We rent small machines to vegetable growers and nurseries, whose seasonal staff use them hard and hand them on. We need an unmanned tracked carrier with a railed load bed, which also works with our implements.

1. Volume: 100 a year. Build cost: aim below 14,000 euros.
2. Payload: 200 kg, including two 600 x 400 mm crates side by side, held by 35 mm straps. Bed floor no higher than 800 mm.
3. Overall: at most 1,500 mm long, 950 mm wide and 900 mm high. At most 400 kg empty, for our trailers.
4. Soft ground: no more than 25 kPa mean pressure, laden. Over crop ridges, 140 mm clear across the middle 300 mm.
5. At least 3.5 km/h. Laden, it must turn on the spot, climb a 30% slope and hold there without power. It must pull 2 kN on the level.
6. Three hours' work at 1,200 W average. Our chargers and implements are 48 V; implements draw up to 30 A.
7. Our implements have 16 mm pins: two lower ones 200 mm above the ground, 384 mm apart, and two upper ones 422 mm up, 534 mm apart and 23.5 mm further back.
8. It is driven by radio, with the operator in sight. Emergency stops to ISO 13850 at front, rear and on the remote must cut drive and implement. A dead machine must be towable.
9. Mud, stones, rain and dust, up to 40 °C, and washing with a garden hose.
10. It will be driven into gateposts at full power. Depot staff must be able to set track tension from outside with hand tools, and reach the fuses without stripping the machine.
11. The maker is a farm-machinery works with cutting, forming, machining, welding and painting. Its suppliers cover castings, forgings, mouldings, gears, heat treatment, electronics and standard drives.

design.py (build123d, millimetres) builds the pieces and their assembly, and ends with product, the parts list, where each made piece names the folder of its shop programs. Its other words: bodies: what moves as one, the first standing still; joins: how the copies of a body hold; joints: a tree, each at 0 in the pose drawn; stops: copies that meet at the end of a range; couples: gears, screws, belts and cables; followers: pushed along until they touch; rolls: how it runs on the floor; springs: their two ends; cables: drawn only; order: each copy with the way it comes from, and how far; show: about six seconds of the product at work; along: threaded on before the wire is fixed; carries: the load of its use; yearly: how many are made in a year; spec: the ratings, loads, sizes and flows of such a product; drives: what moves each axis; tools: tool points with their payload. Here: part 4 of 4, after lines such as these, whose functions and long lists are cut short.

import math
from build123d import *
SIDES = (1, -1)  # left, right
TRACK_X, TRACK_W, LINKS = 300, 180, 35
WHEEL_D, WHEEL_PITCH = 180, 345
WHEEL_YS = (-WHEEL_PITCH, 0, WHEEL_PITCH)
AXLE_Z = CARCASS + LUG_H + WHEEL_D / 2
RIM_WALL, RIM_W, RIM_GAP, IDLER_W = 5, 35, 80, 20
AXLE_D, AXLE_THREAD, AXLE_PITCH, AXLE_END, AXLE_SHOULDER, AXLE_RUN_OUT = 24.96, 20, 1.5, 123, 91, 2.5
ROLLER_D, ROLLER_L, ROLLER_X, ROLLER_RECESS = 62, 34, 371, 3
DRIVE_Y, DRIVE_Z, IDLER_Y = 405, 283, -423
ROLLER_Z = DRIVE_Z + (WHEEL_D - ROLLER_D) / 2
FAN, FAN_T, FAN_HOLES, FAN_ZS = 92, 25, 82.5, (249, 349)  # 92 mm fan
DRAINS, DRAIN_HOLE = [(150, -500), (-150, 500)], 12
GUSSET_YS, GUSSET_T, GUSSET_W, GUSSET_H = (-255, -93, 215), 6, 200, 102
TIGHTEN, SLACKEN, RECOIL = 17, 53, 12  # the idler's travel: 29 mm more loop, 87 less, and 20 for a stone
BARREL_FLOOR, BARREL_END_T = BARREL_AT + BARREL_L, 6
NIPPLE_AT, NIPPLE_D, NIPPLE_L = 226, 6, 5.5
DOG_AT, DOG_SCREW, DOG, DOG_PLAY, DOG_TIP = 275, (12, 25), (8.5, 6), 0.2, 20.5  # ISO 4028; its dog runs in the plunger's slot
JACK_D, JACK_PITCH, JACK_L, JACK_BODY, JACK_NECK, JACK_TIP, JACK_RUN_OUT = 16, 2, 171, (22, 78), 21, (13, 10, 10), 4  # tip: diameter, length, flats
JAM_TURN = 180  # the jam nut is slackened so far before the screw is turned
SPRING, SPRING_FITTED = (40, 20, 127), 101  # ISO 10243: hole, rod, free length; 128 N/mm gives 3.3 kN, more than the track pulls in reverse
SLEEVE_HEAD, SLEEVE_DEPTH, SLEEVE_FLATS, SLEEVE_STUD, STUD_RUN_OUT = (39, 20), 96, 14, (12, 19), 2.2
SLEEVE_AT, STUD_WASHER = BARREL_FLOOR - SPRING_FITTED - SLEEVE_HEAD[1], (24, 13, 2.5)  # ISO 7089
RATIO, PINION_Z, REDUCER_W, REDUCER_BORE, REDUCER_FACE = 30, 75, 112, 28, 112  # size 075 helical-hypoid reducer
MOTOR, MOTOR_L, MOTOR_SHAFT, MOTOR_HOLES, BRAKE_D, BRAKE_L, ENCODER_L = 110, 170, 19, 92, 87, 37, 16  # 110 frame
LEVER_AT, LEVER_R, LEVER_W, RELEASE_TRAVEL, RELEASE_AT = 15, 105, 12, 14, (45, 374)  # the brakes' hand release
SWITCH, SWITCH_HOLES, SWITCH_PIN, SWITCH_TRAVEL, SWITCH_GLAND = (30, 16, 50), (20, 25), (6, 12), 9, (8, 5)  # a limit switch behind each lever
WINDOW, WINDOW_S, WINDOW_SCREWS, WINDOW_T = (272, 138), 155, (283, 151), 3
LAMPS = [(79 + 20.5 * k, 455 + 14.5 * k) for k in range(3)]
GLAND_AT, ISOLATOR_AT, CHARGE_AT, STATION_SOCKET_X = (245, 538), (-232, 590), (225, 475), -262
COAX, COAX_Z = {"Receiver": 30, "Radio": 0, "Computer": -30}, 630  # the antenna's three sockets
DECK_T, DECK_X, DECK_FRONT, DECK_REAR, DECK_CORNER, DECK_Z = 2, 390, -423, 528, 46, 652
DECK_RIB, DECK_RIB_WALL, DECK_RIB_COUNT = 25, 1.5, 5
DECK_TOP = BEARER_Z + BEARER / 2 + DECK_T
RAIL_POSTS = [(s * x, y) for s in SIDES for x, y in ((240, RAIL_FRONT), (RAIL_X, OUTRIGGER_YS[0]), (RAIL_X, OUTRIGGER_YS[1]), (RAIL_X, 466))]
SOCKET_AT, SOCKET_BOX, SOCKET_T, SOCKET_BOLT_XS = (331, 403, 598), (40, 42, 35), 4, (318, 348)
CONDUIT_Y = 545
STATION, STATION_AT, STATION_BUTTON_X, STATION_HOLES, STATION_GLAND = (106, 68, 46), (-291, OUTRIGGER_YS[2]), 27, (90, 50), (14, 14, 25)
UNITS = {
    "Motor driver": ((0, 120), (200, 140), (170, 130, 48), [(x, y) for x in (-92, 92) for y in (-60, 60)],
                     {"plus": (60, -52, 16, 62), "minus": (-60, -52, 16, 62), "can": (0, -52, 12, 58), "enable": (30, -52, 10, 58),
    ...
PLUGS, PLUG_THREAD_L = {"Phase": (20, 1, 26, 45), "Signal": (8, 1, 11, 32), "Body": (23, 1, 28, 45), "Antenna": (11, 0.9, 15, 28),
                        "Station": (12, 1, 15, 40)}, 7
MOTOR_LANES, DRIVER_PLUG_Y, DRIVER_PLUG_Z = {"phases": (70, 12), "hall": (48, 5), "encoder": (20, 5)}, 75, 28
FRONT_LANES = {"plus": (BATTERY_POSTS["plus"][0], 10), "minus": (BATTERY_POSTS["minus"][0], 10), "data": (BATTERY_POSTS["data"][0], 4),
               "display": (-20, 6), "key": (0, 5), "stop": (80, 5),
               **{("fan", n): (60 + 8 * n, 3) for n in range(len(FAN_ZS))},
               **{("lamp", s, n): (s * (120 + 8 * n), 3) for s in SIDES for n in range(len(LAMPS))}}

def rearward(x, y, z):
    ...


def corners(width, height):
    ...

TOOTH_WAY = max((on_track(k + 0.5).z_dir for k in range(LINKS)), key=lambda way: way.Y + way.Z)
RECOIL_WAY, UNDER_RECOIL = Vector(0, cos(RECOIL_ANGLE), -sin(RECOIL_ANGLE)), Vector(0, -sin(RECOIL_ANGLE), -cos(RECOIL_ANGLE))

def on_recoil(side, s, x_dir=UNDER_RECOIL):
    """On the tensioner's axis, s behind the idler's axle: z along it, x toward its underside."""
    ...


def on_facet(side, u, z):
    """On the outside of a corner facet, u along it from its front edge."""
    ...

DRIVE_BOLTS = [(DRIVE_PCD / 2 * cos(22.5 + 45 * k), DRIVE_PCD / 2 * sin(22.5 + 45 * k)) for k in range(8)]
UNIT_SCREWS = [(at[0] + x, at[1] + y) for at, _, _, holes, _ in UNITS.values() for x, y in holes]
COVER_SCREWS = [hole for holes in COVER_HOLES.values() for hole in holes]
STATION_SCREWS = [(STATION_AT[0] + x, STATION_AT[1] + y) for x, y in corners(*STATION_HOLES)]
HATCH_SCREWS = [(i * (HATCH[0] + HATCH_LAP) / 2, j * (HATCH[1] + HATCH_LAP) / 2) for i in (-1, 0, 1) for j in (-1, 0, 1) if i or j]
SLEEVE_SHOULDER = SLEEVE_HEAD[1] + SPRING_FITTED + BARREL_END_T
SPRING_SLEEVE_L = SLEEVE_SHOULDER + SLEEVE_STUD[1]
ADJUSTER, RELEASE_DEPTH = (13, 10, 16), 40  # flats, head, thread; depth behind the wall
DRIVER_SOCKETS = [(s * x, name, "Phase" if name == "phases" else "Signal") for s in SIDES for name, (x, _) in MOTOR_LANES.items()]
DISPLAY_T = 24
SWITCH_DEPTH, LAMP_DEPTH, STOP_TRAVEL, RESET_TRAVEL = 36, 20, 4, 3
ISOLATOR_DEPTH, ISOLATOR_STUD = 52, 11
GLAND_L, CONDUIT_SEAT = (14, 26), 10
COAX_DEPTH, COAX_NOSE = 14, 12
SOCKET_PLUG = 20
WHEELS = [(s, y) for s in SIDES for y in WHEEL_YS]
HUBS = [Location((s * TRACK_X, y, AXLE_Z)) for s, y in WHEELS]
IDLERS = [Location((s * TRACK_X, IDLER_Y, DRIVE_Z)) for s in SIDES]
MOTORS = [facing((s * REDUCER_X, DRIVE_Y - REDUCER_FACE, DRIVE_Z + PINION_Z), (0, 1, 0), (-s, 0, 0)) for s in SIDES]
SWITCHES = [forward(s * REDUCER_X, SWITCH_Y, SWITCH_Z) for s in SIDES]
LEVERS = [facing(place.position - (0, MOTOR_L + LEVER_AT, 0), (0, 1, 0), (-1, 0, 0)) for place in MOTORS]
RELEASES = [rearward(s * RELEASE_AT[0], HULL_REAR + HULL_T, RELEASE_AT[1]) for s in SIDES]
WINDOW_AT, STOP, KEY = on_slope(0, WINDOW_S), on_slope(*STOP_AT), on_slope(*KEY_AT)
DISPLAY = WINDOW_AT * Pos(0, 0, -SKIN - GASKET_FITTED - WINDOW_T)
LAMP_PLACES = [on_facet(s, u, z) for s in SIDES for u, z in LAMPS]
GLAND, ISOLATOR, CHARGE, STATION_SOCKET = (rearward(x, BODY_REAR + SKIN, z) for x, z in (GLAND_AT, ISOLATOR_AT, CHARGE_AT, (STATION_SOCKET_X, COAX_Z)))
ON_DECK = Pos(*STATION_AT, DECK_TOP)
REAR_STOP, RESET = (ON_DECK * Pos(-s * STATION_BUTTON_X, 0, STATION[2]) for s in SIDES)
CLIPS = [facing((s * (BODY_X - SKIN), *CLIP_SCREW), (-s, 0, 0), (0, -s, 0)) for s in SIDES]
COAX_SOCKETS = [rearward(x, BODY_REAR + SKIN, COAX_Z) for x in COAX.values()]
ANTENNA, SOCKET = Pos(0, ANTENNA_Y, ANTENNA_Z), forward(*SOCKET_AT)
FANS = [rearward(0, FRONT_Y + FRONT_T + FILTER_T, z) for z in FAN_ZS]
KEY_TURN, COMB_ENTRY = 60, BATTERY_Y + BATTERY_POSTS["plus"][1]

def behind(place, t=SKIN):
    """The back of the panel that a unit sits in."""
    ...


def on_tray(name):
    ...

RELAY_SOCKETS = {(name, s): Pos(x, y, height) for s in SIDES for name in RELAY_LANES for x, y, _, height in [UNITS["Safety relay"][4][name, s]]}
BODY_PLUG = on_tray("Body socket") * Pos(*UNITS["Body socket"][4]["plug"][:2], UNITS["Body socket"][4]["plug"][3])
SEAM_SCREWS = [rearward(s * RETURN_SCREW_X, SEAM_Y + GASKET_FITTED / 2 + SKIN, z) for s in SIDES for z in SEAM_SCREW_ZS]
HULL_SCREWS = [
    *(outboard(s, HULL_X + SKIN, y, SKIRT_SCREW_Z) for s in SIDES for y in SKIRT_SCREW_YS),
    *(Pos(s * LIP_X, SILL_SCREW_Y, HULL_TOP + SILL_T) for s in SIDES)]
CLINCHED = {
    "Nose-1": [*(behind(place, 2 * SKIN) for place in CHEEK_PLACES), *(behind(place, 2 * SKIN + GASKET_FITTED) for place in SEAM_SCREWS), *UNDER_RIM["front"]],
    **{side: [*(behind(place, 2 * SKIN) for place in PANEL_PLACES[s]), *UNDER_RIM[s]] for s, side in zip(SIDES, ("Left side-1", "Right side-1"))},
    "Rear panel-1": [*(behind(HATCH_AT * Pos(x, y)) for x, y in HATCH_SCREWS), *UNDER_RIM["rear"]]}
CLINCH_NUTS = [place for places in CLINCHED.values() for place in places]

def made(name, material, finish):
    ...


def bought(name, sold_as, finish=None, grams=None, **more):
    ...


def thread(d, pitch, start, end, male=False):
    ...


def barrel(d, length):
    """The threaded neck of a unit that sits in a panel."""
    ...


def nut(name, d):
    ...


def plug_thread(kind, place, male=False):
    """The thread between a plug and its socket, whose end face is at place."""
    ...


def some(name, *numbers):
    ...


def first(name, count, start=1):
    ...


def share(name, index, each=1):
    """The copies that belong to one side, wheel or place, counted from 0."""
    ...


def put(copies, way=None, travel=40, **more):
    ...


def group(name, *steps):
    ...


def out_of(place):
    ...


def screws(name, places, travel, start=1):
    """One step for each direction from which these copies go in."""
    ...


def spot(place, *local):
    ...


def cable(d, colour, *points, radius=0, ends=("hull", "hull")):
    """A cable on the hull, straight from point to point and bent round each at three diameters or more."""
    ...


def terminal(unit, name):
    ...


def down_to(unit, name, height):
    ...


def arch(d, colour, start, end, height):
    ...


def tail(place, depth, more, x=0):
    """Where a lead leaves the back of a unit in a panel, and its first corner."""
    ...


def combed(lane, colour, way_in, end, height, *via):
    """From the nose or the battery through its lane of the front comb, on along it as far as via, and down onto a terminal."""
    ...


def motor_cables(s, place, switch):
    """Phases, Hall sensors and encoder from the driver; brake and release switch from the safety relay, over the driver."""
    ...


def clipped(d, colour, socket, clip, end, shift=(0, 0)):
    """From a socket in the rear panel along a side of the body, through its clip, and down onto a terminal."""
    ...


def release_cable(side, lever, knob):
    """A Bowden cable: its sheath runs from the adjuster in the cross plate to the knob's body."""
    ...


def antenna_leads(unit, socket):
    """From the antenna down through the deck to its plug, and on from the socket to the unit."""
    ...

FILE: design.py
STEEL, SHEET, BAR = "mild steel S235", "steel DC01", "free-cutting steel 11SMnPb30"
BLACK, GREY, PALE, RED, ZINC = "#17191a paint", "#33363a paint", "#b4b9bd paint", "#e0242a paint", "zinc steel"
REDUCER = "helical-hypoid gear reducer size 075, 30:1, hollow shaft 28, 350 N m"
DRIVE_MOTOR = "brushless motor 110 frame, 48 V 1500 W 3000 rpm, with Hall sensors, 4 N m spring brake with hand release, and 1024-line encoder"
STOP_BUTTON, KEY_SWITCH = "emergency stop button 22 mm, two NC contacts 6 A, twist release", "key switch 22 mm, 60 V 10 A, with key"
CONTROL_STATION = "control station IP66 with its lead: emergency stop button, two NC contacts 6 A, twist release; blue push button, one NO contact 6 A"
RELEASE = "twist-lock pull knob M12 with its Bowden cable, 14 mm stroke"
RELEASE_SWITCH = "safety limit switch 30 x 16 x 50 with its lead, sprung plunger, two positive-opening NC contacts 3 A, IP67"
UP, DOWN, AHEAD, ASTERN, LEFT, RIGHT = (0, 0, 1), (0, 0, -1), (0, -1, 0), (0, 1, 0), (1, 0, 0), (-1, 0, 0)
SIDE_NAMES, WHEEL_NAMES = ("left", "right"), [f"{side} {place} wheel" for side in ("left", "right") for place in ("front", "middle", "rear")]
TUB, DECK = "Hull tub-1", "Deck plate-1"

pieces = dict([
    *(made(name, STEEL, GREY) for name in (
        "Hull tub", "Front wall", "Rear wall", "Bulkhead", "Hull rib", "Drive rib", "Drive doubler", "Cross plate", "Switch bracket", "Battery stop", "Tapped pad", "Deck post",
        "Bumper bracket", "Bumper tube", "Bumper cap", "Tool bar", "Tool lug", "Hitch lug", "Frame top", "Frame side", "Inner frame side",
        "Gusset", "Upright", "Brace", "Barrel", "Barrel end", "Barrel hanger", "Roller lug", "Front plate", "Sill", "Rear lid")),
    *(made(name, "structural steel S355", GREY) for name in ("Idler arm", "Idler crown")),
    made("Plunger", "stainless steel 304", "steel"),
    *(made(name, STEEL, PALE) for name in ("Wheel hub", "Wheel web", "Wheel rim", "Idler hub", "Idler rim")),
    made("Tie bar", STEEL, ZINC),
    *(made(name, BAR, ZINC) for name in ("Idler washer", "End washer", "Roller", "Roller spacer")),
    made("Axle sleeve", "stainless steel 420", "steel"),
    *(made(name, "steel C45", ZINC) for name in ("Wheel axle", "Wheel spacer", "Idler spacer", "Tension screw", "Spring sleeve")),
    *(made(name, "alloy steel 42CrMo4", ZINC) for name in ("Idler axle", "Drive shaft")),
    made("Bearing housing", "aluminium 6061-T6", "black anodised aluminium"),
    made("Race spacer", "aluminium 6061-T6", "aluminium"),
    made("Sprocket", "alloy steel 42CrMo4", "#8a7a62 paint"),
    *(made(name, SHEET, RED) for name in ("Nose", "Nose floor", "Left side", "Right side", "Hatch")),
    *(made(name, "aluminium 5052-H32", RED) for name in ("Top cover", "Rear panel")),
    made("Tray", "aluminium 5052-H32", "aluminium"),
    *(made(name, "acetal (POM)", "black plastic") for name in ("Front comb", "Rear comb")),
    made("Window", "acrylic", "#20262e plastic"),
    made("Battery mat", "rubber EPDM", "black rubber"),
    *(made(name, "foam", "black rubber") for name in (  # closed-cell EPDM
        "Window gasket", "Fan gasket", "Lid gasket", "Hatch gasket", "Nose seal", "Rear seal", "Seam gasket", "Cover gasket", "Battery cushion")),
    *(made(name, STEEL, BLACK) for name in (
        "Deck plate", "Deck wall", "Deck bearer", "Outrigger", "Socket outrigger", "Deck rear bar", "Deck rib", "Rail post", "Front rail", "Rail corner",
        "Left rail", "Right rail", "Rail knee", "Rail leg", "Rear rail", "Antenna bracket", "Socket bracket")),
    made("Control board", "FR4", "green"),
    bought("Track", "rubber track 180 x 72 x 35 with steel cords and forged cores", "black rubber", 24150, material="rubber"),
    bought("Reducer case", REDUCER, "#3d5f8f paint", 5200, material="aluminium", threads=[
        *(thread(8, 1.25, (s * REDUCER_W / 2, y, z), (s * (REDUCER_W / 2 - 15), y, z)) for s in SIDES for y, z in DRIVE_BOLTS),
        *(thread(8, 1.25, (x, -REDUCER_FACE, PINION_Z + z), (x, 14 - REDUCER_FACE, PINION_Z + z)) for x, z in corners(MOTOR_HOLES, MOTOR_HOLES))]),
    bought("Reducer wheel", REDUCER, "steel", 3000, material="steel"),
    bought("Reducer pinion", REDUCER, "steel", 800, material="steel"),
    bought("Motor stator", DRIVE_MOTOR, "black anodised aluminium", 4600, material="aluminium"),
    bought("Motor rotor", DRIVE_MOTOR, "steel", 2400, material="steel"),
    bought("Motor brake", DRIVE_MOTOR, "zinc steel", 850, material="steel"),
    bought("Brake lever", DRIVE_MOTOR, "zinc steel", material="steel"),
    bought("Cable adjuster", "Bowden cable adjuster M8", "nickel", material="brass", threads=[thread(8, 1.25, (0, 0, 0), (0, 0, -ADJUSTER[2]), male=True)]),
    bought("Release body", RELEASE, "nickel", material="brass", threads=barrel(12, 16)),
    bought("Release knob", RELEASE, "yellow plastic", 25, material="steel"),
    bought("Release switch", RELEASE_SWITCH, "red plastic", 75, material="zinc"),
    bought("Switch plunger", RELEASE_SWITCH, "steel", material="steel"),
    bought("Motor encoder", DRIVE_MOTOR, "black plastic", 90, material="aluminium"),

    bought("Battery", "LiFePO4 battery 48 V 100 Ah with BMS, protection and thermistors, 150 A", "#27476e paint", 42000, material="steel"),
    bought("Motor driver", "two-channel brushless motor driver 48 V 2 x 80 A, CAN, precharge, safe torque off, two brake outputs", "aluminium", 1800, material="aluminium",
           threads=[plug_thread(kind, rearward(x, DRIVER_PLUG_Y, DRIVER_PLUG_Z), male=True) for x, _, kind in DRIVER_SOCKETS]),
    bought("Contactor", "DC contactor 48 V 200 A with mirror contact, coil 12 V 2 W", "black plastic", 430, material="PA6"),
    bought("Tool contactor", "DC contactor 48 V 50 A with mirror contact, coil 12 V 2 W", "black plastic", 130, material="PA6"),
    bought("Main fuse", "ANL fuse 58 V 150 A in its covered holder", "black plastic", 180, material="PA6"),
    bought("Converter", "sealed DC-DC converter 48 V to 12 V 10 A", "aluminium", 300, material="aluminium"),
    bought("Fuse block", "blade fuse block 58 V, 40 A a way, with two feeds and a negative bar, fuses 5, 30 and 40 A", "black plastic", 150, material="PA6"),
    bought("Safety relay", "two-channel safety relay 12 V 2 W, monitored reset, feedback loop, six safety contacts 60 V DC 2 A", "yellow plastic", 380, material="PA6",
           threads=[plug_thread("Signal", place, male=True) for place in RELAY_SOCKETS.values()]),
    bought("Radio", "radio remote control 868 MHz: receiver 12 V 2 W, with CAN, two stop contacts and a start contact; hand-held transmitter with emergency stop button, start button and levers that spring back to zero", "orange plastic", 220, material="PA6"),
    bought("Body socket", "24-pole socket M23 60 V 8 A on its terminal box", "black plastic", 140, material="PA6",
           threads=[plug_thread("Body", on_tray("Body socket").inverse() * BODY_PLUG, male=True)]),
    *(bought(f"{kind} plug", sold_as, "nickel", grams, material="brass", threads=[plug_thread(kind, Pos())]) for kind, sold_as, grams in (
        ("Phase", "keyed power plug M20, 3 poles, 70 A", 70), ("Signal", "keyed signal plug M8, up to 8 poles", 10),
        ("Body", "keyed 24-pole plug M23, 60 V 8 A", 80), ("Antenna", "TNC plug, sealed", 14), ("Station", "keyed signal plug M12, 8 poles, sealed", 18))),
    bought("Antenna socket", "TNC bulkhead socket M12, sealed, with its lead", "nickel", 20, material="brass",
           threads=[*barrel(12, COAX_DEPTH), plug_thread("Antenna", Pos(0, 0, COAX_NOSE), male=True)]),
    bought("Station socket", "keyed panel socket M12, 8 poles, sealed, with its lead", "nickel", 20, material="brass",
           threads=[*barrel(12, COAX_DEPTH), plug_thread("Station", Pos(0, 0, COAX_NOSE), male=True)]),
    bought("Computer", "fanless industrial computer 12 V 25 W with CAN and Wi-Fi", "dark grey paint", 1400, material="aluminium"),
    bought("Receiver", "RTK satellite receiver with inertial sensor, USB 5 V 1 W", "blue paint", 120, material="aluminium"),
    bought("Antenna", "satellite, Wi-Fi and 868 MHz antenna with three leads, M12 stud", "black plastic", 140, material="ASA", threads=barrel(12, 14)),
    bought("Display", "open-frame display 10.1 inch, 12 V 6 W", "black plastic", 750, material="aluminium",
           threads=[thread(4, 0.7, (x, y, 0), (x, y, -9)) for x, y in corners(*WINDOW_SCREWS)]),
    bought("Fan", "fan 92 x 92 x 25, 12 V 3 W", "black plastic", 100, material="PBT"),
    bought("Fan filter", "dust filter for 92 mm fans, framed mesh", "black plastic", 12, material="PA6"),
    bought("Exit filter", "louvred exit filter 150 x 150 with mat and gasket, IP54", "dark grey plastic", 150, material="ABS"),
    bought("Drain valve", "push-in umbrella drain valve for a 12 mm hole", "black rubber", 1, material="rubber EPDM"),
    bought("Grommet", "push-in cable grommet for a 20 mm hole, 16 mm bore", "black rubber", 2, material="rubber EPDM"),
    bought("Stop button body", STOP_BUTTON, "black plastic", 55, material="PA6", threads=barrel(22, 16)),
    bought("Stop button head", STOP_BUTTON, "#c8202c plastic", 15, material="PA6"),
    bought("Control station", CONTROL_STATION, "black plastic", 240, material="PC", threads=[thread(4, 0.7, (x, y, 0), (x, y, 9)) for x, y in corners(*STATION_HOLES)]),
    bought("Rear stop head", CONTROL_STATION, "#c8202c plastic", 15, material="PA6"),
    bought("Reset button cap", CONTROL_STATION, "blue plastic", 2, material="PA6"),
    bought("Cable clip", "P-clip for 6 to 7 mm, M5 hole", "black plastic", 1, material="PA6"),
    bought("Key switch", KEY_SWITCH, "black plastic", 60, material="PA6", threads=barrel(22, 16)),
    bought("Key barrel", KEY_SWITCH, "chrome", 30, material="zinc"),
    bought("Key bow", KEY_SWITCH, "black plastic", 4, material="PA6"),
    bought("Lamp", "LED panel lamp 12 mm, white, 12 V 0.25 W", "white plastic", 8, material="PC", threads=barrel(12, 14)),
    bought("Isolator", "battery isolator switch 48 V 200 A", "red plastic", 180, material="PA6", threads=barrel(40, 16)),
    bought("Charge socket", "charge socket 58 V 30 A with cap", "black plastic", 90, material="PA6", threads=barrel(40, 16)),
    bought("Tool socket", "implement socket 48 V 40 A with sprung lid and back shell", "#26282b plastic", 120, material="PA6"),
    bought("Gland", "cable gland M25 for 11 mm cable in 16 mm conduit", "black plastic", 25, material="PA6", threads=barrel(25, GLAND_L[0])),
    nut("Switch nut", 22), nut("Lamp nut", 12), nut("Antenna nut", 12), nut("Station nut", 12), nut("Release nut", 12), nut("Socket nut", 40), nut("Gland nut", 25),
    *(bought(f"{name} bearing {ring}", f"ball bearing {size}", "steel", grams, material="steel") for name, size, masses in (
        ("Wheel", "6205-2RS 25 x 52 x 15", (42, 87)), ("Roller", "6200-2RS 10 x 30 x 9", (9, 23)), ("Shaft", "6207-2RS 35 x 72 x 17", (90, 200)))
      for ring, grams in zip(("inner", "outer"), masses)),
    bought("Wheel seal", "radial shaft seal DIN 3760 32 x 52 x 7 NBR, double lip", "black rubber", 14, material="rubber NBR"),
    bought("Shaft seal", "radial shaft seal DIN 3760 35 x 52 x 7 NBR, double lip", "black rubber", 13, material="rubber NBR"),
    bought("Hub circlip", "internal circlip DIN 472 52 x 2", "blackened steel", material="spring steel", flexible=True),
    bought("Roller circlip", "internal circlip DIN 472 30 x 1.2", "blackened steel", material="spring steel", flexible=True),
    bought("Guide bush", "wrapped plain bush ISO 3547 50 x 55 x 20, steel with POM lining", "steel", material="steel"),
    bought("Wiper", "metal-cased rod wiper 50 x 58 x 5/8 NBR", "black rubber", 14, material="rubber NBR"),
    bought("Grease nipple", "grease nipple DIN 71412 A M6x1", ZINC, material="steel", threads=[thread(NIPPLE_D, 1, (0, 0, 0), (0, 0, -NIPPLE_L), male=True)]),
    bought("Dog screw", "set screw with dog point ISO 4028 M12x25", ZINC, material="steel", threads=[thread(DOG_SCREW[0], 1.75, (0, 0, DOG_SCREW[1]), (0, 0, DOG[1]), male=True)]),
    bought("Recoil spring", "die spring ISO 10243 heavy load 40 x 20 x 127, 128 N/mm", "dark red paint", 520, material="spring steel"),
    bought("Hub cap", "hub grease cap 52", ZINC, material="steel"),
    bought("Axle shim", "shim ring DIN 988 25 x 35 x 0.5", "steel", material="steel"),
    bought("Pane spacer", "spacer 7 x 4.3 x 5", "aluminium", material="aluminium"),
    bought("Reducer key", "parallel key DIN 6885 8 x 7 x 80", "steel", material="steel"),
    bought("Sprocket key", "parallel key DIN 6885 8 x 7 x 40", "steel", material="steel"),
    *(bought(name, size, ZINC) for name, size in {
        "Jam nut": "ISO4035 M16", "Dog nut": "ISO4035 M12", "Sleeve washer": "ISO7089 M12", "Sleeve nut": "ISO7040 M12",
        "Switch screw": "ISO7380 M4x20", "Station screw": "ISO7380 M4x8", "Seam screw": "ISO7380 M5x8", "Cover screw": "ISO7380 M5x8",
        "Clip screw": "ISO7380 M5x12", "Clip nut": "ISO7040 M5",
        "Axle washer": "ISO7089 M20", "Axle nut": "ISO10511 M20x1.5",
        "Idler bolt": "ISO4017 M10x20", "Lug screw": "ISO7380 M10x30", "Roller screw": "ISO7380 M10x45", "Roller nut": "ISO7040 M10",
        "Motor screw": "ISO4762 M8x25", "Housing screw": "ISO4762 M8x35", "Sprocket screw": "ISO7380 M10x20", "Tie screw": "ISO7380 M8x20",
        "Unit screw": "ISO4762 M4x10", "Standoff": "STANDOFF M3x12", "Board screw": "ISO7380 M3x6", "Fan screw": "ISO7380 M4x40",
        "Fan nut": "ISO10511 M4", "Front bolt": "ISO4017 M5x8", "Skin screw": "ISO7380 M5x6", "Clinch nut": "CLINCH M5",
        "Hull screw": "ISO7380 M5x8", "Window screw": "ISO7380 M4x12", "Deck screw": "ISO4762 M8x16", "Bracket screw": "ISO7380 M8x20",
        "Bracket nut": "ISO7040 M8", "Socket screw": "ISO7380 M4x40", "Lug nut": "ISO7040 M10", "Tray screw": "ISO7380 M5x12",
        "Comb screw": "ISO7380 M4x16", "Filter screw": "ISO7380 M4x12", "Lid screw": "ISO7380 M5x12", "Hatch screw": "ISO7380 M5x8"}.items()),
])
pieces["Wheel axle"]["threads"] = [thread(AXLE_THREAD, AXLE_PITCH, (0, 0, s * AXLE_END), (0, 0, s * (AXLE_SHOULDER + AXLE_RUN_OUT)), male=True) for s in SIDES]
pieces["Tension screw"]["threads"] = [thread(JACK_D, JACK_PITCH, (0, 0, start), (0, 0, end), male=True)
                                      for start, end in ((-JACK_NECK, -JACK_RUN_OUT), (JACK_L, JACK_BODY[1] + JACK_RUN_OUT))]
pieces["Spring sleeve"]["threads"] = [thread(JACK_D, JACK_PITCH, (0, 0, 0), (0, 0, SLEEVE_DEPTH - 1.6 * JACK_PITCH)),
                                      thread(SLEEVE_STUD[0], 1.75, (0, 0, SPRING_SLEEVE_L), (0, 0, SLEEVE_SHOULDER + STUD_RUN_OUT), male=True)]

bodies, joints, couples, followers, stops, springs, drives, welds, presses = {"hull": []}, [], [], [], [], [], [], [], []
weld_steps, recoil_steps, gear_steps, drive_steps = [], [], [], []


def hinge(name, at, on="hull", axis=LEFT, **more):
    joints.append({"name": name, "type": "hinge", "on": on, "moves": name, "at": tuple(at), "axis": axis, **more})


def bearing_steps(name, n, way):
    return put([f"{name} bearing inner-{n}", f"{name} bearing outer-{n}"], way, 60)


for w, (name, centre) in enumerate(zip(WHEEL_NAMES, HUBS)):
    side = w // len(WHEEL_YS)
    hub, webs, rims, seals = f"Wheel hub-{w + 1}", share("Wheel web", w, 2), share("Wheel rim", w, 2), share("Wheel seal", w, 2)
    rings, sleeves, washers, nuts = (share(piece, w, 2) for piece in ("Wheel bearing outer", "Axle sleeve", "Axle washer", "Axle nut"))
    clips, shims = share("Hub circlip", w, 2), share("Axle shim", w, 2)
    bodies[name] = [hub, *webs, *rims, *rings, *seals, *clips]
    hinge(name, centre.position)
    couples.append({"follows": name, "drive": f"{SIDE_NAMES[side]} sprocket", "between": [rims[0], f"Sprocket-{side + 1}"], "belt": f"Track-{side + 1}"})
    welds += [*((web, hub) for web in webs), *zip(rims, webs)]
    presses += [(ring, hub) for ring in rings + seals]
    ends = list(enumerate((LEFT, RIGHT)))
    gear_steps += [
        *(group(f"{name}, disc {e + 1}", put(rims[e]), put(webs[e], way)) for e, way in ends),
        group(name, put(hub), *(put(f"@{name}, disc {e + 1}", way, 60) for e, way in ends),
              put(clips[0], LEFT), bearing_steps("Wheel", 2 * w + 1, LEFT), put(f"Wheel spacer-{w + 1}", RIGHT, 150), put(clips[1], RIGHT),
              bearing_steps("Wheel", 2 * w + 2, RIGHT), *(put(ring[e], way) for ring in (seals, sleeves) for e, way in ends)),
        put(f"@{name}", DOWN, 200), put(shims, DOWN, 80), put(f"Wheel axle-{w + 1}", (SIDES[side], 0, 0), 260),
        *(put(ring[e], way, 45) for ring in (washers, nuts) for e, way in ends)]

for k, (s, side) in enumerate(zip(SIDES, SIDE_NAMES)):
    def own(name):
        return f"{name}-{k + 1}"
    out, inward, sprocket = (s, 0, 0), (-s, 0, 0), f"{side} sprocket"
    top, plates, braces, gussets = own("Frame top"), [own("Frame side"), own("Inner frame side")], share("Brace", k, 2), share("Gusset", k, len(GUSSET_YS))
    hangers, back, ahead = share("Barrel hanger", k, 2), tuple(RECOIL_WAY), tuple(-RECOIL_WAY)
    welds += [(top, TUB), *((plate, top) for plate in plates), *((g, other) for g in gussets for other in (top, TUB)), (own("Upright"), top),
              *((b, other) for b in braces for other in (own("Upright"), TUB)), (own("Bumper bracket"), TUB), (own("Hitch lug"), TUB),
              (own("Drive rib"), TUB), (own("Drive doubler"), TUB), (top, own("Drive doubler")), (own("Switch bracket"), "Cross plate-1"),
              (own("Barrel end"), own("Barrel")), *((hanger, other) for hanger in hangers for other in (own("Barrel"), *plates)),
              ("Bumper tube-1", own("Bumper bracket")), (own("Bumper cap"), "Bumper tube-1"), *((lug, "Tool bar-1") for lug in share("Tool lug", k, 2))]
    weld_steps += [group(f"{side} barrel", put(own("Barrel")), put(hangers[0], ahead, 65), put(hangers[1], back, 55), put(own("Barrel end"), back)),
                   group(f"{side} frame", put(top), put(plates[1], DOWN), put(f"@{side} barrel", DOWN, 180), put(plates[0], out)),
                   put(own("Drive doubler"), out), put(f"@{side} frame", out), put(gussets, out, 60), put(braces, out),
                   put(own("Upright"), out), put([own("Bumper bracket"), own("Hitch lug")], out), put([*share("Hull rib", k, 2), own("Drive rib")], inward, 60),
                   put(share("Tapped pad", k, 2), inward), put(own("Switch bracket"), AHEAD)]

    # Idler on its plunger. The screw is turned out of the spring's sleeve to tension the track, and the jam nut locks it to the crown.
    # A stone pushes idler, screw and sleeve back against the spring, by 3.3 to 4.9 kN: 2.0 to 2.9 kN in the track.
    # The bushes bear 0.7 of that force between them, so their friction adds 8% to it when greased and 28% at a coefficient of 0.3.
    inner_end, outer_end = 2 * len(WHEELS) + 2 * k + 2 - k, 2 * len(WHEELS) + 2 * k + 1 + k
    web, seal = f"Wheel web-{2 * len(WHEELS) + k + 1}", f"Wheel seal-{2 * len(WHEELS) + k + 1}"
    rings, clips, bushes = some("Wheel bearing outer", inner_end, outer_end), some("Hub circlip", inner_end, outer_end), share("Guide bush", k, 2)
    recoil, tensioner, tension_screw, jam_nut = (f"{side} {name}" for name in ("recoil", "tensioner", "tension screw", "jam nut"))
    bodies[recoil] = [*map(own, ("Spring sleeve", "Sleeve washer", "Sleeve nut"))]
    bodies[tensioner] = [*map(own, ("Plunger", "Idler crown", "Idler arm", "Idler axle", "Idler spacer", "Idler washer", "Idler bolt")),
                         *some("Wheel bearing inner", inner_end, outer_end)]
    bodies[tension_screw], bodies[jam_nut] = [own("Tension screw")], [own("Jam nut")]
    bodies[f"{side} idler"] = [own("Idler hub"), web, own("Idler rim"), own("Hub cap"), *rings, seal, *clips]
    along, per_mm = {"at": tuple(on_recoil(s, SLEEVE_AT).position), "axis": back}, 360 / JACK_PITCH
    joints += [{"name": recoil, "type": "slide", "on": "hull", "moves": recoil, **along, "range": [0, RECOIL]},
               {"name": tensioner, "type": "slide", "on": recoil, "moves": tensioner, **along, "range": [-TIGHTEN, SLACKEN]}]
    hinge(tension_screw, on=tensioner, **along, range=[-TIGHTEN * per_mm, SLACKEN * per_mm], after={jam_nut: -JAM_TURN}, holds_by=[own("Jam nut"), own("Idler crown")])
    joints.append({"name": jam_nut, "type": "screw", "on": tension_screw, "moves": jam_nut, **along, "pitch": JACK_PITCH, "range": [-JAM_TURN, 0]})
    couples.append({"follows": tensioner, "drive": tension_screw, "ratio": 1 / per_mm, "between": [own("Spring sleeve"), own("Tension screw")]})
    hinge(f"{side} idler", IDLERS[k].position, on=tensioner)
    springs.append({"copy": own("Recoil spring"), "from": [recoil, tuple(on_recoil(s, BARREL_FLOOR - SPRING_FITTED).position)],
                    "to": ["hull", tuple(on_recoil(s, BARREL_FLOOR).position)]})
    stops += [*({"joint": tension_screw, "at": end * per_mm, "between": [own("Plunger"), own("Dog screw")]} for end in (-TIGHTEN, SLACKEN)),
              {"joint": recoil, "at": 0, "between": [own("Sleeve washer"), own("Barrel end")]},
              {"joint": recoil, "at": RECOIL, "between": [own("Spring sleeve"), own("Barrel end")]}]
    couples.append({"follows": f"{side} idler", "drive": sprocket, "between": [own("Idler rim"), own("Sprocket")], "belt": own("Track")})
    welds += [(web, own("Idler hub")), (own("Idler rim"), web), (own("Idler arm"), own("Idler crown")), (own("Plunger"), own("Idler crown"))]
    presses += [(own("Idler axle"), own("Idler arm")), *((ring, own("Barrel")) for ring in (*bushes, own("Wiper"))),
                *((ring, own("Idler hub")) for ring in (*rings, seal, own("Hub cap")))]
    recoil_steps += [
        put(bushes[1], ahead, 130), put(bushes[0], ahead), put(own("Wiper"), ahead), put(own("Grease nipple"), UNDER_RECOIL, 15),
        group(f"{side} spring", put(own("Spring sleeve")), put(own("Recoil spring"), back, 140)), put(f"@{side} spring", ahead, 230),
        group(f"{side} plunger", put(own("Idler crown")), put(own("Plunger"), back), put(own("Idler arm"), ahead), put(own("Idler axle"), out),
              put(own("Tension screw"), back, 240), put(own("Jam nut"), ahead, 25)),
        put(f"@{side} plunger", path=[tuple(RECOIL_WAY * -160), (0, 0, 200)]), put(own("Dog screw"), UNDER_RECOIL, 25), put(own("Dog nut"), UNDER_RECOIL, 20),
        put(own("Sleeve washer"), back, 25), put(own("Sleeve nut"), back, 25)]  # once the screw has drawn the spring up, with the plunger against its dog
    gear_steps += [
        group(f"{side} idler", put(own("Idler hub")), put(web, out, 50), put(own("Idler rim"), inward, 50), put(clips[0], inward),
              bearing_steps("Wheel", inner_end, inward), put(own("Idler spacer"), out, 60), put(clips[1], out), bearing_steps("Wheel", outer_end, out), put(seal, inward)),
        put(f"@{side} idler", out, 140), put(own("Idler washer"), out), put(own("Idler bolt"), out), put(own("Hub cap"), out)]

    # Top roller
    bodies[f"{side} roller"] = [own("Roller"), own("Roller circlip"), *share("Roller bearing outer", k, 2)]
    hinge(f"{side} roller", (s * ROLLER_X, 0, ROLLER_Z))
    couples.append({"follows": f"{side} roller", "drive": sprocket, "between": [own("Roller"), own("Sprocket")], "belt": own("Track")})
    presses += [(ring, own("Roller")) for ring in share("Roller bearing outer", k, 2)]
    gear_steps += [
        group(f"{side} roller", put(own("Roller")), bearing_steps("Roller", 2 * k + 1, out), bearing_steps("Roller", 2 * k + 2, out),
              put(own("Roller circlip"), out, 10)),
        group(f"{side} roller on its lug", put(own("Roller lug")), put(own("Roller screw"), out, 50), put(own("Roller spacer"), inward),
              put(f"@{side} roller", inward, 50), put(own("Roller nut"), inward)),
        put(f"@{side} roller on its lug", UP, 70), put(share("Lug screw", k, 2), out), put(share("Lug nut", k, 2), path=[(-s * 60, 0, 0), (0, 0, 140)])]

    # Drive: 4.8 N m x 30 x 0.92 = 132 N m, 100 rpm, 3.9 km/h; the driver limits the peak to 195 N m at 53 A.
    # The brakes, 4 N m x 30 a side, stop the laden carrier at under 0.5 g and hold it on a slope of 30%.
    bodies[sprocket] = [*map(own, ("Sprocket", "Drive shaft", "Reducer key", "Sprocket key", "End washer", "Sprocket screw", "Reducer wheel")),
                        *share("Shaft bearing inner", k, 2)]
    bodies[f"{side} rotor"] = [own("Motor rotor"), own("Reducer pinion")]
    hinge(sprocket, (s * TRACK_X, DRIVE_Y, DRIVE_Z))
    hinge(f"{side} rotor", MOTORS[k].position, axis=ASTERN)
    couples.append({"follows": f"{side} rotor", "drive": sprocket, "ratio": RATIO, "between": [own("Reducer pinion"), own("Reducer wheel")], "unit": True})
    drives.append({"joint": sprocket, "by": [own("Motor stator"), own("Motor rotor")], "rated": 132, "peak": 195, "speed": 600, "brake": True})
    presses += [*((ring, own("Drive shaft")) for ring in share("Shaft bearing inner", k, 2)), (own("Shaft seal"), own("Bearing housing"))]
    drive_steps += [
        put([own("Release switch"), own("Switch plunger")], UP, 160), put(share("Switch screw", k, 2), UP),
        group(f"{side} gearmotor", put([*map(own, ("Reducer case", "Reducer wheel", "Reducer pinion"))]),
              put([*map(own, ("Motor stator", "Motor rotor", "Motor brake", "Brake lever", "Motor encoder"))], AHEAD, 60), put(share("Motor screw", k, 4), AHEAD)),
        put(f"@{side} gearmotor", path=[(-s * 60, 0, 0), (0, 0, 300)]),
        group(f"{side} cartridge", put(own("Drive shaft")), put([f"Shaft bearing {ring}-{2 * k + 1}" for ring in ("inner", "outer")], inward, 150),
              put(own("Race spacer"), out, 140), put([f"Shaft bearing {ring}-{2 * k + 2}" for ring in ("inner", "outer")], out, 100), put(own("Bearing housing"), out, 160),
              put(own("Shaft seal"), out, 70), put([own("Reducer key"), own("Sprocket key")], TOOTH_WAY, 15)),
        put(f"@{side} cartridge", out, 340), put(share("Housing screw", k, 8), out), put(own("Sprocket"), path=[(s * 53, 0, 0), (0, 260, 0)]),
        put(own("End washer"), out), put(own("Sprocket screw"), out)]

    # With its knob pulled and twisted the brake is open; the reducer turns from its output, so a dead carrier can be towed.
    # In the first third of its swing the lever opens its switch, and with it the stop chain: nothing drives until both knobs are in again.
    release, brake_lever, lever_turn = f"{side} release", f"{side} brake lever", math.degrees(1 / LEVER_R)
    bodies[release], bodies[brake_lever] = [own("Release knob")], [own("Brake lever")]
    joints.append({"name": release, "type": "slide", "on": "hull", "moves": release, "at": tuple(RELEASES[k].position), "axis": ASTERN,
                   "range": [0, RELEASE_TRAVEL], "holds_by": [own("Release knob"), own("Release body")]})
    hinge(brake_lever, LEVERS[k].position, range=[0, RELEASE_TRAVEL * lever_turn])
    couples.append({"follows": brake_lever, "drive": release, "ratio": lever_turn, "cable": True})
    switch = f"{side} release switch"
    bodies[switch] = [own("Switch plunger")]
    joints.append({"name": switch, "type": "slide", "on": "hull", "moves": switch, "at": tuple(SWITCHES[k].position), "axis": ASTERN, "range": [0, SWITCH_TRAVEL]})
    followers.append({"joint": switch, "between": [own("Switch plunger"), own("Brake lever")], "toward": -1})
    drive_steps += [put(own("Cable adjuster"), path=[(0, 20, 0), (-s * 100, 0, 0), (0, 0, 200)]), put([own("Release body"), own("Release knob")], ASTERN, 70), put(own("Release nut"), AHEAD, 55)]

RAIL_RUN = ["Rail leg-1", "Rail knee-1", "Left rail-1", "Rail corner-1", "Front rail-1", "Rail corner-2", "Right rail-1", "Rail knee-2", "Rail leg-2"]
DECK_TUBES = [*first("Outrigger", 5), "Socket outrigger-1"]
CLINCHED_IN = [host for host, places in CLINCHED.items() for _ in places]
DECK_RIBS = first("Deck rib", DECK_RIB_COUNT)
# MIG fillet and butt welds; long seams in the body's and the deck's thin sheet are stitched, and those of the body sealed
welds += [
    *((copy, TUB) for copy in ("Front wall-1", "Rear wall-1", "Bulkhead-1", "Cross plate-1", "Battery stop-1", *first("Hull rib", 4), *first("Deck post", 4))),
    *zip(first("Tapped pad", 8), first("Hull rib", 4) + first("Deck post", 4)), ("Tool bar-1", "Rear wall-1"), ("Nose floor-1", "Nose-1"),
    *((copy, DECK) for copy in ("Deck wall-1", *first("Deck bearer", 2), *DECK_TUBES, "Deck rear bar-1", *first("Rail post", len(RAIL_POSTS)), *first("Rail leg", 2))),
    *zip(DECK_TUBES, some("Deck bearer", 1, 1, 2, 2, 2, 1)), *((b, "Deck rear bar-1") for b in first("Deck bearer", 2)),
    *((rib, other) for rib in DECK_RIBS for other in (DECK, *first("Deck bearer", 2))), ("Antenna bracket-1", "Rear rail-1"),
    *zip(RAIL_RUN, RAIL_RUN[1:]), ("Rear rail-1", "Left rail-1"), ("Rear rail-1", "Right rail-1"),
    *zip(first("Rail post", len(RAIL_POSTS)), ["Front rail-1", *["Left rail-1"] * 3, "Front rail-1", *["Right rail-1"] * 3])]
presses += [*zip(first("Clinch nut", len(CLINCH_NUTS)), CLINCHED_IN), *((copy, "Tray-1") for copy in first("Standoff", 4))]
# The skirts, the sill and the lapped seams of the body are bedded on sealing tape, which is not drawn
glues = [("Battery mat-1", TUB), *zip(first("Battery cushion", 2), first("Tie bar", 2)), ("Fan gasket-1", "Front plate-1"), ("Nose seal-1", "Nose floor-1"),
         ("Rear seal-1", "Rear panel-1"), ("Lid gasket-1", "Rear lid-1"), ("Hatch gasket-1", "Hatch-1"), ("Cover gasket-1", "Top cover-1"),
         ("Seam gasket-1", "Left side-1"), ("Seam gasket-2", "Right side-1")]

bodies["stop button"], bodies["key"] = ["Stop button head-1"], ["Key barrel-1", "Key bow-1"]
joints.append({"name": "stop button", "type": "slide", "on": "hull", "moves": "stop button", "at": tuple(STOP.position), "axis": out_of(STOP),
               "range": [-STOP_TRAVEL, 0], "holds_by": ["Stop button head-1", "Stop button body-1"]})
hinge("key", KEY.position, axis=out_of(KEY), range=[-KEY_TURN, 0], holds_by=["Key barrel-1", "Key switch-1"])
for name, copy, place, travel in (("rear stop button", "Rear stop head-1", REAR_STOP, STOP_TRAVEL), ("reset button", "Reset button cap-1", RESET, RESET_TRAVEL)):
    bodies[name] = [copy]
    joints.append({"name": name, "type": "slide", "on": "hull", "moves": name, "at": tuple(place.position), "axis": UP,
                   "range": [-travel, 0], "holds_by": [copy, "Control station-1"]})


def round_flange(name, places, travel, start=1, leave=(0, 250, 0)):
    """Copies that come in by the body's open end, and sideways behind a return flange."""
    return [put(f"{name}-{n}", path=[tuple(Plane(place).z_dir * travel), (-math.copysign(60, place.position.X), 0, 0), leave]) for n, place in enumerate(places, start)]


def clinch_steps(host):
    return screws("Clinch nut", CLINCHED[host], 6, CLINCHED_IN.index(host) + 1)


order = [
    put(TUB), put("Bulkhead-1", ASTERN, 530), put("Battery stop-1", UP, 280), put("Cross plate-1", ASTERN, 340),
    put("Front wall-1", AHEAD), put("Rear wall-1", ASTERN),
    put(first("Deck post", 4), UP), put(first("Tapped pad", 4, 5), UP), *weld_steps,
    put("Bumper tube-1", LEFT, 640), put("Bumper cap-1", LEFT), put("Bumper cap-2", RIGHT),
    group("tool bar", put("Tool bar-1"), *(put(f"Tool lug-{n}", LEFT if n < 3 else RIGHT) for n in range(1, 5))), put("@tool bar", ASTERN),
    *drive_steps, *recoil_steps, *gear_steps,
    put(first("Drain valve", len(DRAINS)), DOWN, 10), put("Exit filter-1", ASTERN), put(first("Filter screw", 4), ASTERN),
    put("Battery mat-1", UP, 280), put("Battery-1", UP, 280),
    *(step for n in (1, 2) for step in (group(f"tie {n}", put(f"Tie bar-{n}"), put(f"Battery cushion-{n}", DOWN)), put(f"@tie {n}", UP, 50))),
    put(first("Tie screw", 4), UP),
    group("tray", put("Tray-1"), put(first("Standoff", 4), DOWN), put([f"{name}-1" for name in UNITS], UP), put(first("Unit screw", len(UNIT_SCREWS)), UP),
          put("Control board-1", UP), put(first("Board screw", 4), UP), put(["Front comb-1", "Rear comb-1"], UP), put(first("Comb screw", 4), DOWN)),
    put("@tray", UP, 250), put(first("Tray screw", 6), UP), put([*first("Phase plug", 2), *first("Signal plug", 4)], ASTERN, 12),
    put(first("Signal plug", len(RELAY_SOCKETS), 5), UP, 12),
    put("Sill-1", UP), put(first("Hull screw", 2, 9), UP),
    group("front", put("Front plate-1"), put("Fan gasket-1", ASTERN), put(first("Fan filter", 2), ASTERN), put(first("Fan", 2), ASTERN),
          put(first("Fan screw", 8), AHEAD, 45), put(first("Fan nut", 8), ASTERN)),
    put("@front", path=[(0, -50, 0), (0, 0, -280)]), put(first("Front bolt", 2), LEFT, 15), put(first("Front bolt", 2, 3), RIGHT, 15),
    # With its idler drawn right back the loop has 87 mm to spare. Its horns are lifted in turn over the sprocket (56 mm),
    # the idler (47 mm) and the road wheels (79 mm); the top roller unbolts for a change under the body. It stands here as wound on
    put(first("Track", 2), in_place="wound"),
    group("nose", put("Nose-1"), put("Nose floor-1", DOWN), *round_flange("Clinch nut", CLINCHED["Nose-1"], 8), put("Nose seal-1", DOWN),
          *(put(copies, out_of(behind(WINDOW_AT)), 30) for copies in ("Window gasket-1", first("Pane spacer", 4), "Window-1", "Display-1")),
          put(first("Window screw", 4), out_of(WINDOW_AT)),
          put(["Stop button body-1", "Stop button head-1"], out_of(STOP)), put(["Key switch-1", "Key barrel-1", "Key bow-1"], out_of(KEY)),
          *round_flange("Switch nut", map(behind, (STOP, KEY)), 36), *screws("Lamp", LAMP_PLACES, 25), *screws("Lamp nut", map(behind, LAMP_PLACES), 20)),
    *(group(f"{side} side", put(f"{side.title()} side-1"), *clinch_steps(f"{side.title()} side-1"), put(f"Seam gasket-{n}", AHEAD, 10),
            put(f"Cable clip-{n}", (-s, 0, 0)), put(f"Clip screw-{n}", (s, 0, 0), 20), put(f"Clip nut-{n}", (-s, 0, 0), 20)) for n, s, side in zip((1, 2), SIDES, SIDE_NAMES)),
    group("rear panel", put("Rear panel-1"), *clinch_steps("Rear panel-1"), put("Rear seal-1", DOWN),
          put(["Isolator-1", "Charge socket-1", "Gland-1", "Station socket-1", *first("Antenna socket", len(COAX))], ASTERN, 60),
          put([*first("Socket nut", 2), "Gland nut-1", "Station nut-1", *first("Antenna nut", len(COAX), 2)], AHEAD, 60)),
    group("body", put("@nose"), put("@left side", ASTERN, 230), put("@right side", ASTERN, 230), *round_flange("Seam screw", SEAM_SCREWS, 15, leave=(0, 0, 250)),
          put(first("Skin screw", 4), DOWN), put("@rear panel", ASTERN, 60), put(first("Skin screw", 4, 5), ASTERN)),
    put("@body", UP, 260), *screws("Hull screw", HULL_SCREWS[:8], 12), put("Body plug-1", UP, 12),
    group("lid", put("Rear lid-1"), put("Lid gasket-1", DOWN)), put("@lid", UP), put(first("Lid screw", 4), UP),
    group("cover", put("Top cover-1"), put("Cover gasket-1", DOWN)), put("@cover", UP), put(first("Cover screw", len(COVER_SCREWS)), UP, 15),
    group("rail", put("Front rail-1"), put(first("Rail corner", 2), ASTERN), put(["Left rail-1", "Right rail-1"], ASTERN), put("Rear rail-1", ASTERN, 80),
          put(first("Rail knee", 2), ASTERN), put(first("Rail leg", 2), DOWN), put(first("Rail post", len(RAIL_POSTS)), DOWN), put("Antenna bracket-1", ASTERN)),
    group("deck", put(DECK), put(first("Deck bearer", 2), DOWN), put([*DECK_TUBES, *DECK_RIBS], DOWN), put("Deck rear bar-1", ASTERN), put("@rail", UP),
          put("Deck wall-1", AHEAD, 320), put("Grommet-1", UP, 10), put("Antenna-1", UP), put("Antenna nut-1", DOWN, 20),
          put(["Control station-1", "Rear stop head-1", "Reset button cap-1"], UP, 110), put(first("Station screw", len(STATION_SCREWS)), DOWN)),
    put("@deck", UP, 100), put(first("Deck screw", 4), UP, 50), put([*first("Antenna plug", len(COAX)), "Station plug-1"], ASTERN, 12),
    group("socket", put("Socket bracket-1"), put("Tool socket-1", AHEAD), put(first("Socket screw", 4), AHEAD, 45)),
    put("@socket", DOWN), put(first("Bracket screw", 2), UP, 50), put(first("Bracket nut", 2), DOWN),
    group("hatch", put("Hatch-1"), put("Hatch gasket-1", AHEAD)), put("@hatch", path=[(0, 80, 0), (0, 0, 15), (0, 180, 0)]), put(first("Hatch screw", len(HATCH_SCREWS)), ASTERN, 15)]

# Supply rails
#   48 V, 106 A peak: battery > main fuse 150 A > isolator > contactor > motor driver, 25 mm2; the return goes straight to the battery.
#   48 V, 35 A: contactor's inlet > fuse block > key switch and converter (5 A), charge socket (30 A, 2 x 4 mm2).
#   48 V, 30 A, switched, in 6 mm2: contactor's outlet > tool contactor > fuse block > tool socket (fused at 40 A).
#   12 V, 10 A: converter > computer (2.6 A with display and receiver) and control board (1.1 A, fused at 2 A).
# Loads and inputs
#   Each motor: phases (3 x 6 mm2, 36 A, 53 A peak), Hall sensors and encoder, three cables from its channel of the driver.
#   Each brake (48 V 0.5 A, with a varistor at its coil): the driver's brake output > a contact of the safety relay > the coil.
#   Both stop buttons, both brake release switches and the radio's stop contacts, in series: two NC channels > safety relay, whose six contacts feed
#   the two contactors' coils, the two channels of the driver's safe torque off, and the two brakes.
#   Drives and implement lose their supply, and both spring brakes close, whatever the driver does and whatever the coasting motors feed it.
#   The radio's contacts also open when its link is lost.
#   The relay closes again only on the remote control's start button or the reset button on the deck, and only if both contactors' mirror contacts,
#   wired in their coil cables, show them open. The drives then wait for a new order to move.
#   Control board: CAN to driver, computer and radio; 12 V to the radio; switched 12 V to the safety relay, two fans, six lamps,
#   and through the relay to the tool contactor, so the implement runs only when it is called for.
#   Its leads end in a plug of their own for each pin-out: supply JST VH; lamps JST XH of 2 ways, CAN 3, radio 4, fans 5, tool 6, safety relay 7
#   Computer: display, battery management (CAN) and receiver (USB). Computer (Wi-Fi), receiver and radio each have their own lead to the antenna.
#   Key, front stop button and lamps come to the tray through the one body plug; rear stop and reset button through the station's plug.
# The red and black leads of the 48 V rails are single cores; every other cable holds both poles or all its signals. Small plugs and lugs are not drawn
cables = [
    combed("plus", "red", [terminal("Battery", "plus")], ("Main fuse", "in"), 590, -150),
    cable(10, "red", *down_to("Main fuse", "out", ISOLATOR_AT[1])[::-1], *tail(ISOLATOR, ISOLATOR_DEPTH, 50, ISOLATOR_STUD)[::-1]),
    cable(10, "red", *tail(ISOLATOR, ISOLATOR_DEPTH, 110, -ISOLATOR_STUD), *down_to("Contactor", "in", ISOLATOR_AT[1])),
    arch(10, "red", ("Contactor", "out"), ("Motor driver", "plus"), 545),
    combed("minus", "black", [terminal("Battery", "minus")], ("Motor driver", "minus"), 570),
    arch(6, "red", ("Contactor", "in"), ("Fuse block", "plus"), 560),
    arch(6, "red", ("Contactor", "out"), ("Tool contactor", "in"), 530),
    arch(6, "red", ("Tool contactor", "out"), ("Fuse block", "switched"), 530),

    arch(6, "black", ("Motor driver", "minus"), ("Fuse block", "minus"), 520),
    arch(5, "grey", ("Fuse block", "converter"), ("Converter", "in"), 510),
    cable(10, "grey", *down_to("Fuse block", "charge", 530)[::-1], *tail(CHARGE, SWITCH_DEPTH, 70)[::-1]),
    cable(11, "grey", *down_to("Fuse block", "tool", 580)[::-1], (GLAND_AT[0], 262, GLAND_AT[1]), spot(GLAND, 0, 0, CONDUIT_SEAT)),
    cable(16, "black", spot(GLAND, 0, 0, CONDUIT_SEAT), (GLAND_AT[0], CONDUIT_Y, GLAND_AT[1]), (SOCKET_AT[0], CONDUIT_Y, SOCKET_AT[2]), spot(SOCKET, 0, 0, -SOCKET_PLUG)),
    combed("key", "grey", [*tail(KEY, SWITCH_DEPTH, 16), (FRONT_LANES["key"][0], COMB_ENTRY, 432)], ("Body socket", "plug"), 545),
    arch(5, "grey", ("Body socket", "key"), ("Fuse block", "key"), 575),
    arch(5, "grey", ("Converter", "out"), ("Control board", "supply"), 500),
    arch(5, "grey", ("Converter", "out"), ("Computer", "supply"), 525),
    arch(4, "violet", ("Control board", "driver"), ("Motor driver", "can"), 545),
    arch(4, "violet", ("Control board", "computer"), ("Computer", "can"), 515),
    arch(4, "violet", ("Control board", "radio"), ("Radio", "board"), 540),
    combed("data", "violet", [terminal("Battery", "data")], ("Computer", "battery"), 534),
    arch(4, "grey", ("Control board", "relay"), ("Safety relay", "board"), 530),
    arch(4, "grey", ("Control board", "tool"), ("Safety relay", "tool order"), 526),
    arch(4, "yellow", ("Safety relay", "coil"), ("Contactor", "coil"), 550),
    arch(4, "yellow", ("Safety relay", "tool coil"), ("Tool contactor", "coil"), 526),
    arch(4, "yellow", ("Safety relay", "enable"), ("Motor driver", "enable"), 560),
    arch(5, "black", ("Motor driver", "brakes"), ("Safety relay", "brakes"), 575),
    arch(4, "yellow", ("Radio", "stop"), ("Safety relay", "radio"), 526),
    combed("stop", "yellow", tail(STOP, SWITCH_DEPTH, 24), ("Body socket", "plug"), 545),
    arch(5, "yellow", ("Body socket", "stop"), ("Safety relay", "button"), 530),
    cable(6, "yellow", *tail(ON_DECK * Pos(0, STATION_GLAND[2]), STATION_GLAND[1], DECK_TOP - STATION_GLAND[1] - COAX_Z),
          *tail(STATION_SOCKET, PLUG_THREAD_L - COAX_NOSE - PLUGS["Station"][3], -25)[::-1]),
    clipped(6, "yellow", STATION_SOCKET, CLIPS[1], ("Safety relay", "station")),
    combed("display", "grey", tail(DISPLAY, DISPLAY_T + 6, 20), ("Computer", "display"), 525),
    arch(4, "grey", ("Receiver", "data"), ("Computer", "receiver"), 510),
    *(lead for unit, place in zip(COAX, COAX_SOCKETS) for lead in antenna_leads(unit, place)),
    *(combed(("fan", n), "grey", [spot(place, FAN / 2, 0, FAN_T / 2), spot(place, x, 0, FAN_T / 2), (x, -525, 410), (x, COMB_ENTRY, 410)],
             ("Control board", "fans"), 540) for n, place in enumerate(FANS) for x, _ in [FRONT_LANES["fan", n]]),
    *(combed(("lamp", s, n), "white", tail(on_facet(s, *at), LAMP_DEPTH, 15), ("Body socket", "plug"), 548) for s in SIDES for n, at in enumerate(LAMPS)),
    *(arch(3, "white", ("Body socket", f"{side} lamps"), ("Control board", f"{side} lamps"), 520) for side in SIDE_NAMES),
    *(lead for drive in zip(SIDES, MOTORS, SWITCHES) for lead in motor_cables(*drive)),
    *map(release_cable, SIDE_NAMES, LEVERS, RELEASES)]

product = {
    "name": "Tracked farm carrier",
    "yearly": 100,
    "pieces": pieces,
    "bodies": bodies,
    "joins": [[a, b, kind] for kind, seams in (("weld", welds), ("press", presses), ("glue", glues)) for a, b in seams],
    "joints": joints,
    "stops": stops,
    "couples": couples,
    "followers": followers,
    "springs": springs,
    "drives": drives,
    # It rolls on its tracks, which lie between these rims and the floor
    "rolls": {"along": AHEAD, "wheels": [["left middle wheel", "Wheel rim-3"], ["right middle wheel", "Wheel rim-9"]], "driven_by": "left middle wheel"},
    "tools": [{"on": DECK, "at": (0, (DECK_FRONT + DECK_REAR) / 2, DECK_TOP), "payload_kg": 200}],
    "carries": [{"on": [DECK], "newtons": 2000}],
    "cables": cables,
    "order": order,
    "show": [{"move": {"key": -KEY_TURN}, "seconds": 0.3}, {"move": {"key": 0}, "seconds": 0.4},
             {"move": {"left sprocket": 400, "right sprocket": 400}, "seconds": 2.5},
             {"move": {"left sprocket": 0, "right sprocket": 0}, "seconds": 2.5}, {"move": {"stop button": -STOP_TRAVEL}, "seconds": 0.3}],
    # Loads: both tracks' peak pull on the bumper, on the hitch lugs and, as a top link's force, on the tool bar; one side's laden weight
    # twice over on one wheel, a skid turn's side force on one rim, the full recoil on an idler, the drives' peak torque,
    # and on a sprocket the track's tension at full recoil with the peak pull added.
    "spec": {"grams": 300000, "volts": 48, "watts": 1200, "run_hours": 3, "loads": [
        {"on": "Bumper tube-1", "newtons": 3800, "way": ASTERN}, {"on": "Tool bar-1", "newtons": 3800, "way": ASTERN},
        *({"on": lug, "newtons": 1900, "way": ASTERN} for lug in first("Hitch lug", 2)), {"on": "Wheel hub-1", "newtons": 5200, "way": UP},
        {"on": "Wheel rim-1", "newtons": 1000, "way": LEFT, "at": (TRACK_X + RIM_GAP / 2, WHEEL_YS[0], AXLE_Z - WHEEL_D / 2 + RIM_WALL / 2)},
        {"on": "Idler hub-1", "newtons": 4900, "way": ASTERN}, {"on": "Sprocket-1", "newtons": 6900, "way": (0, -0.72, -0.69)},
        *({"joint": f"{side} sprocket", "newton_metres": 195} for side in SIDE_NAMES)]},
}
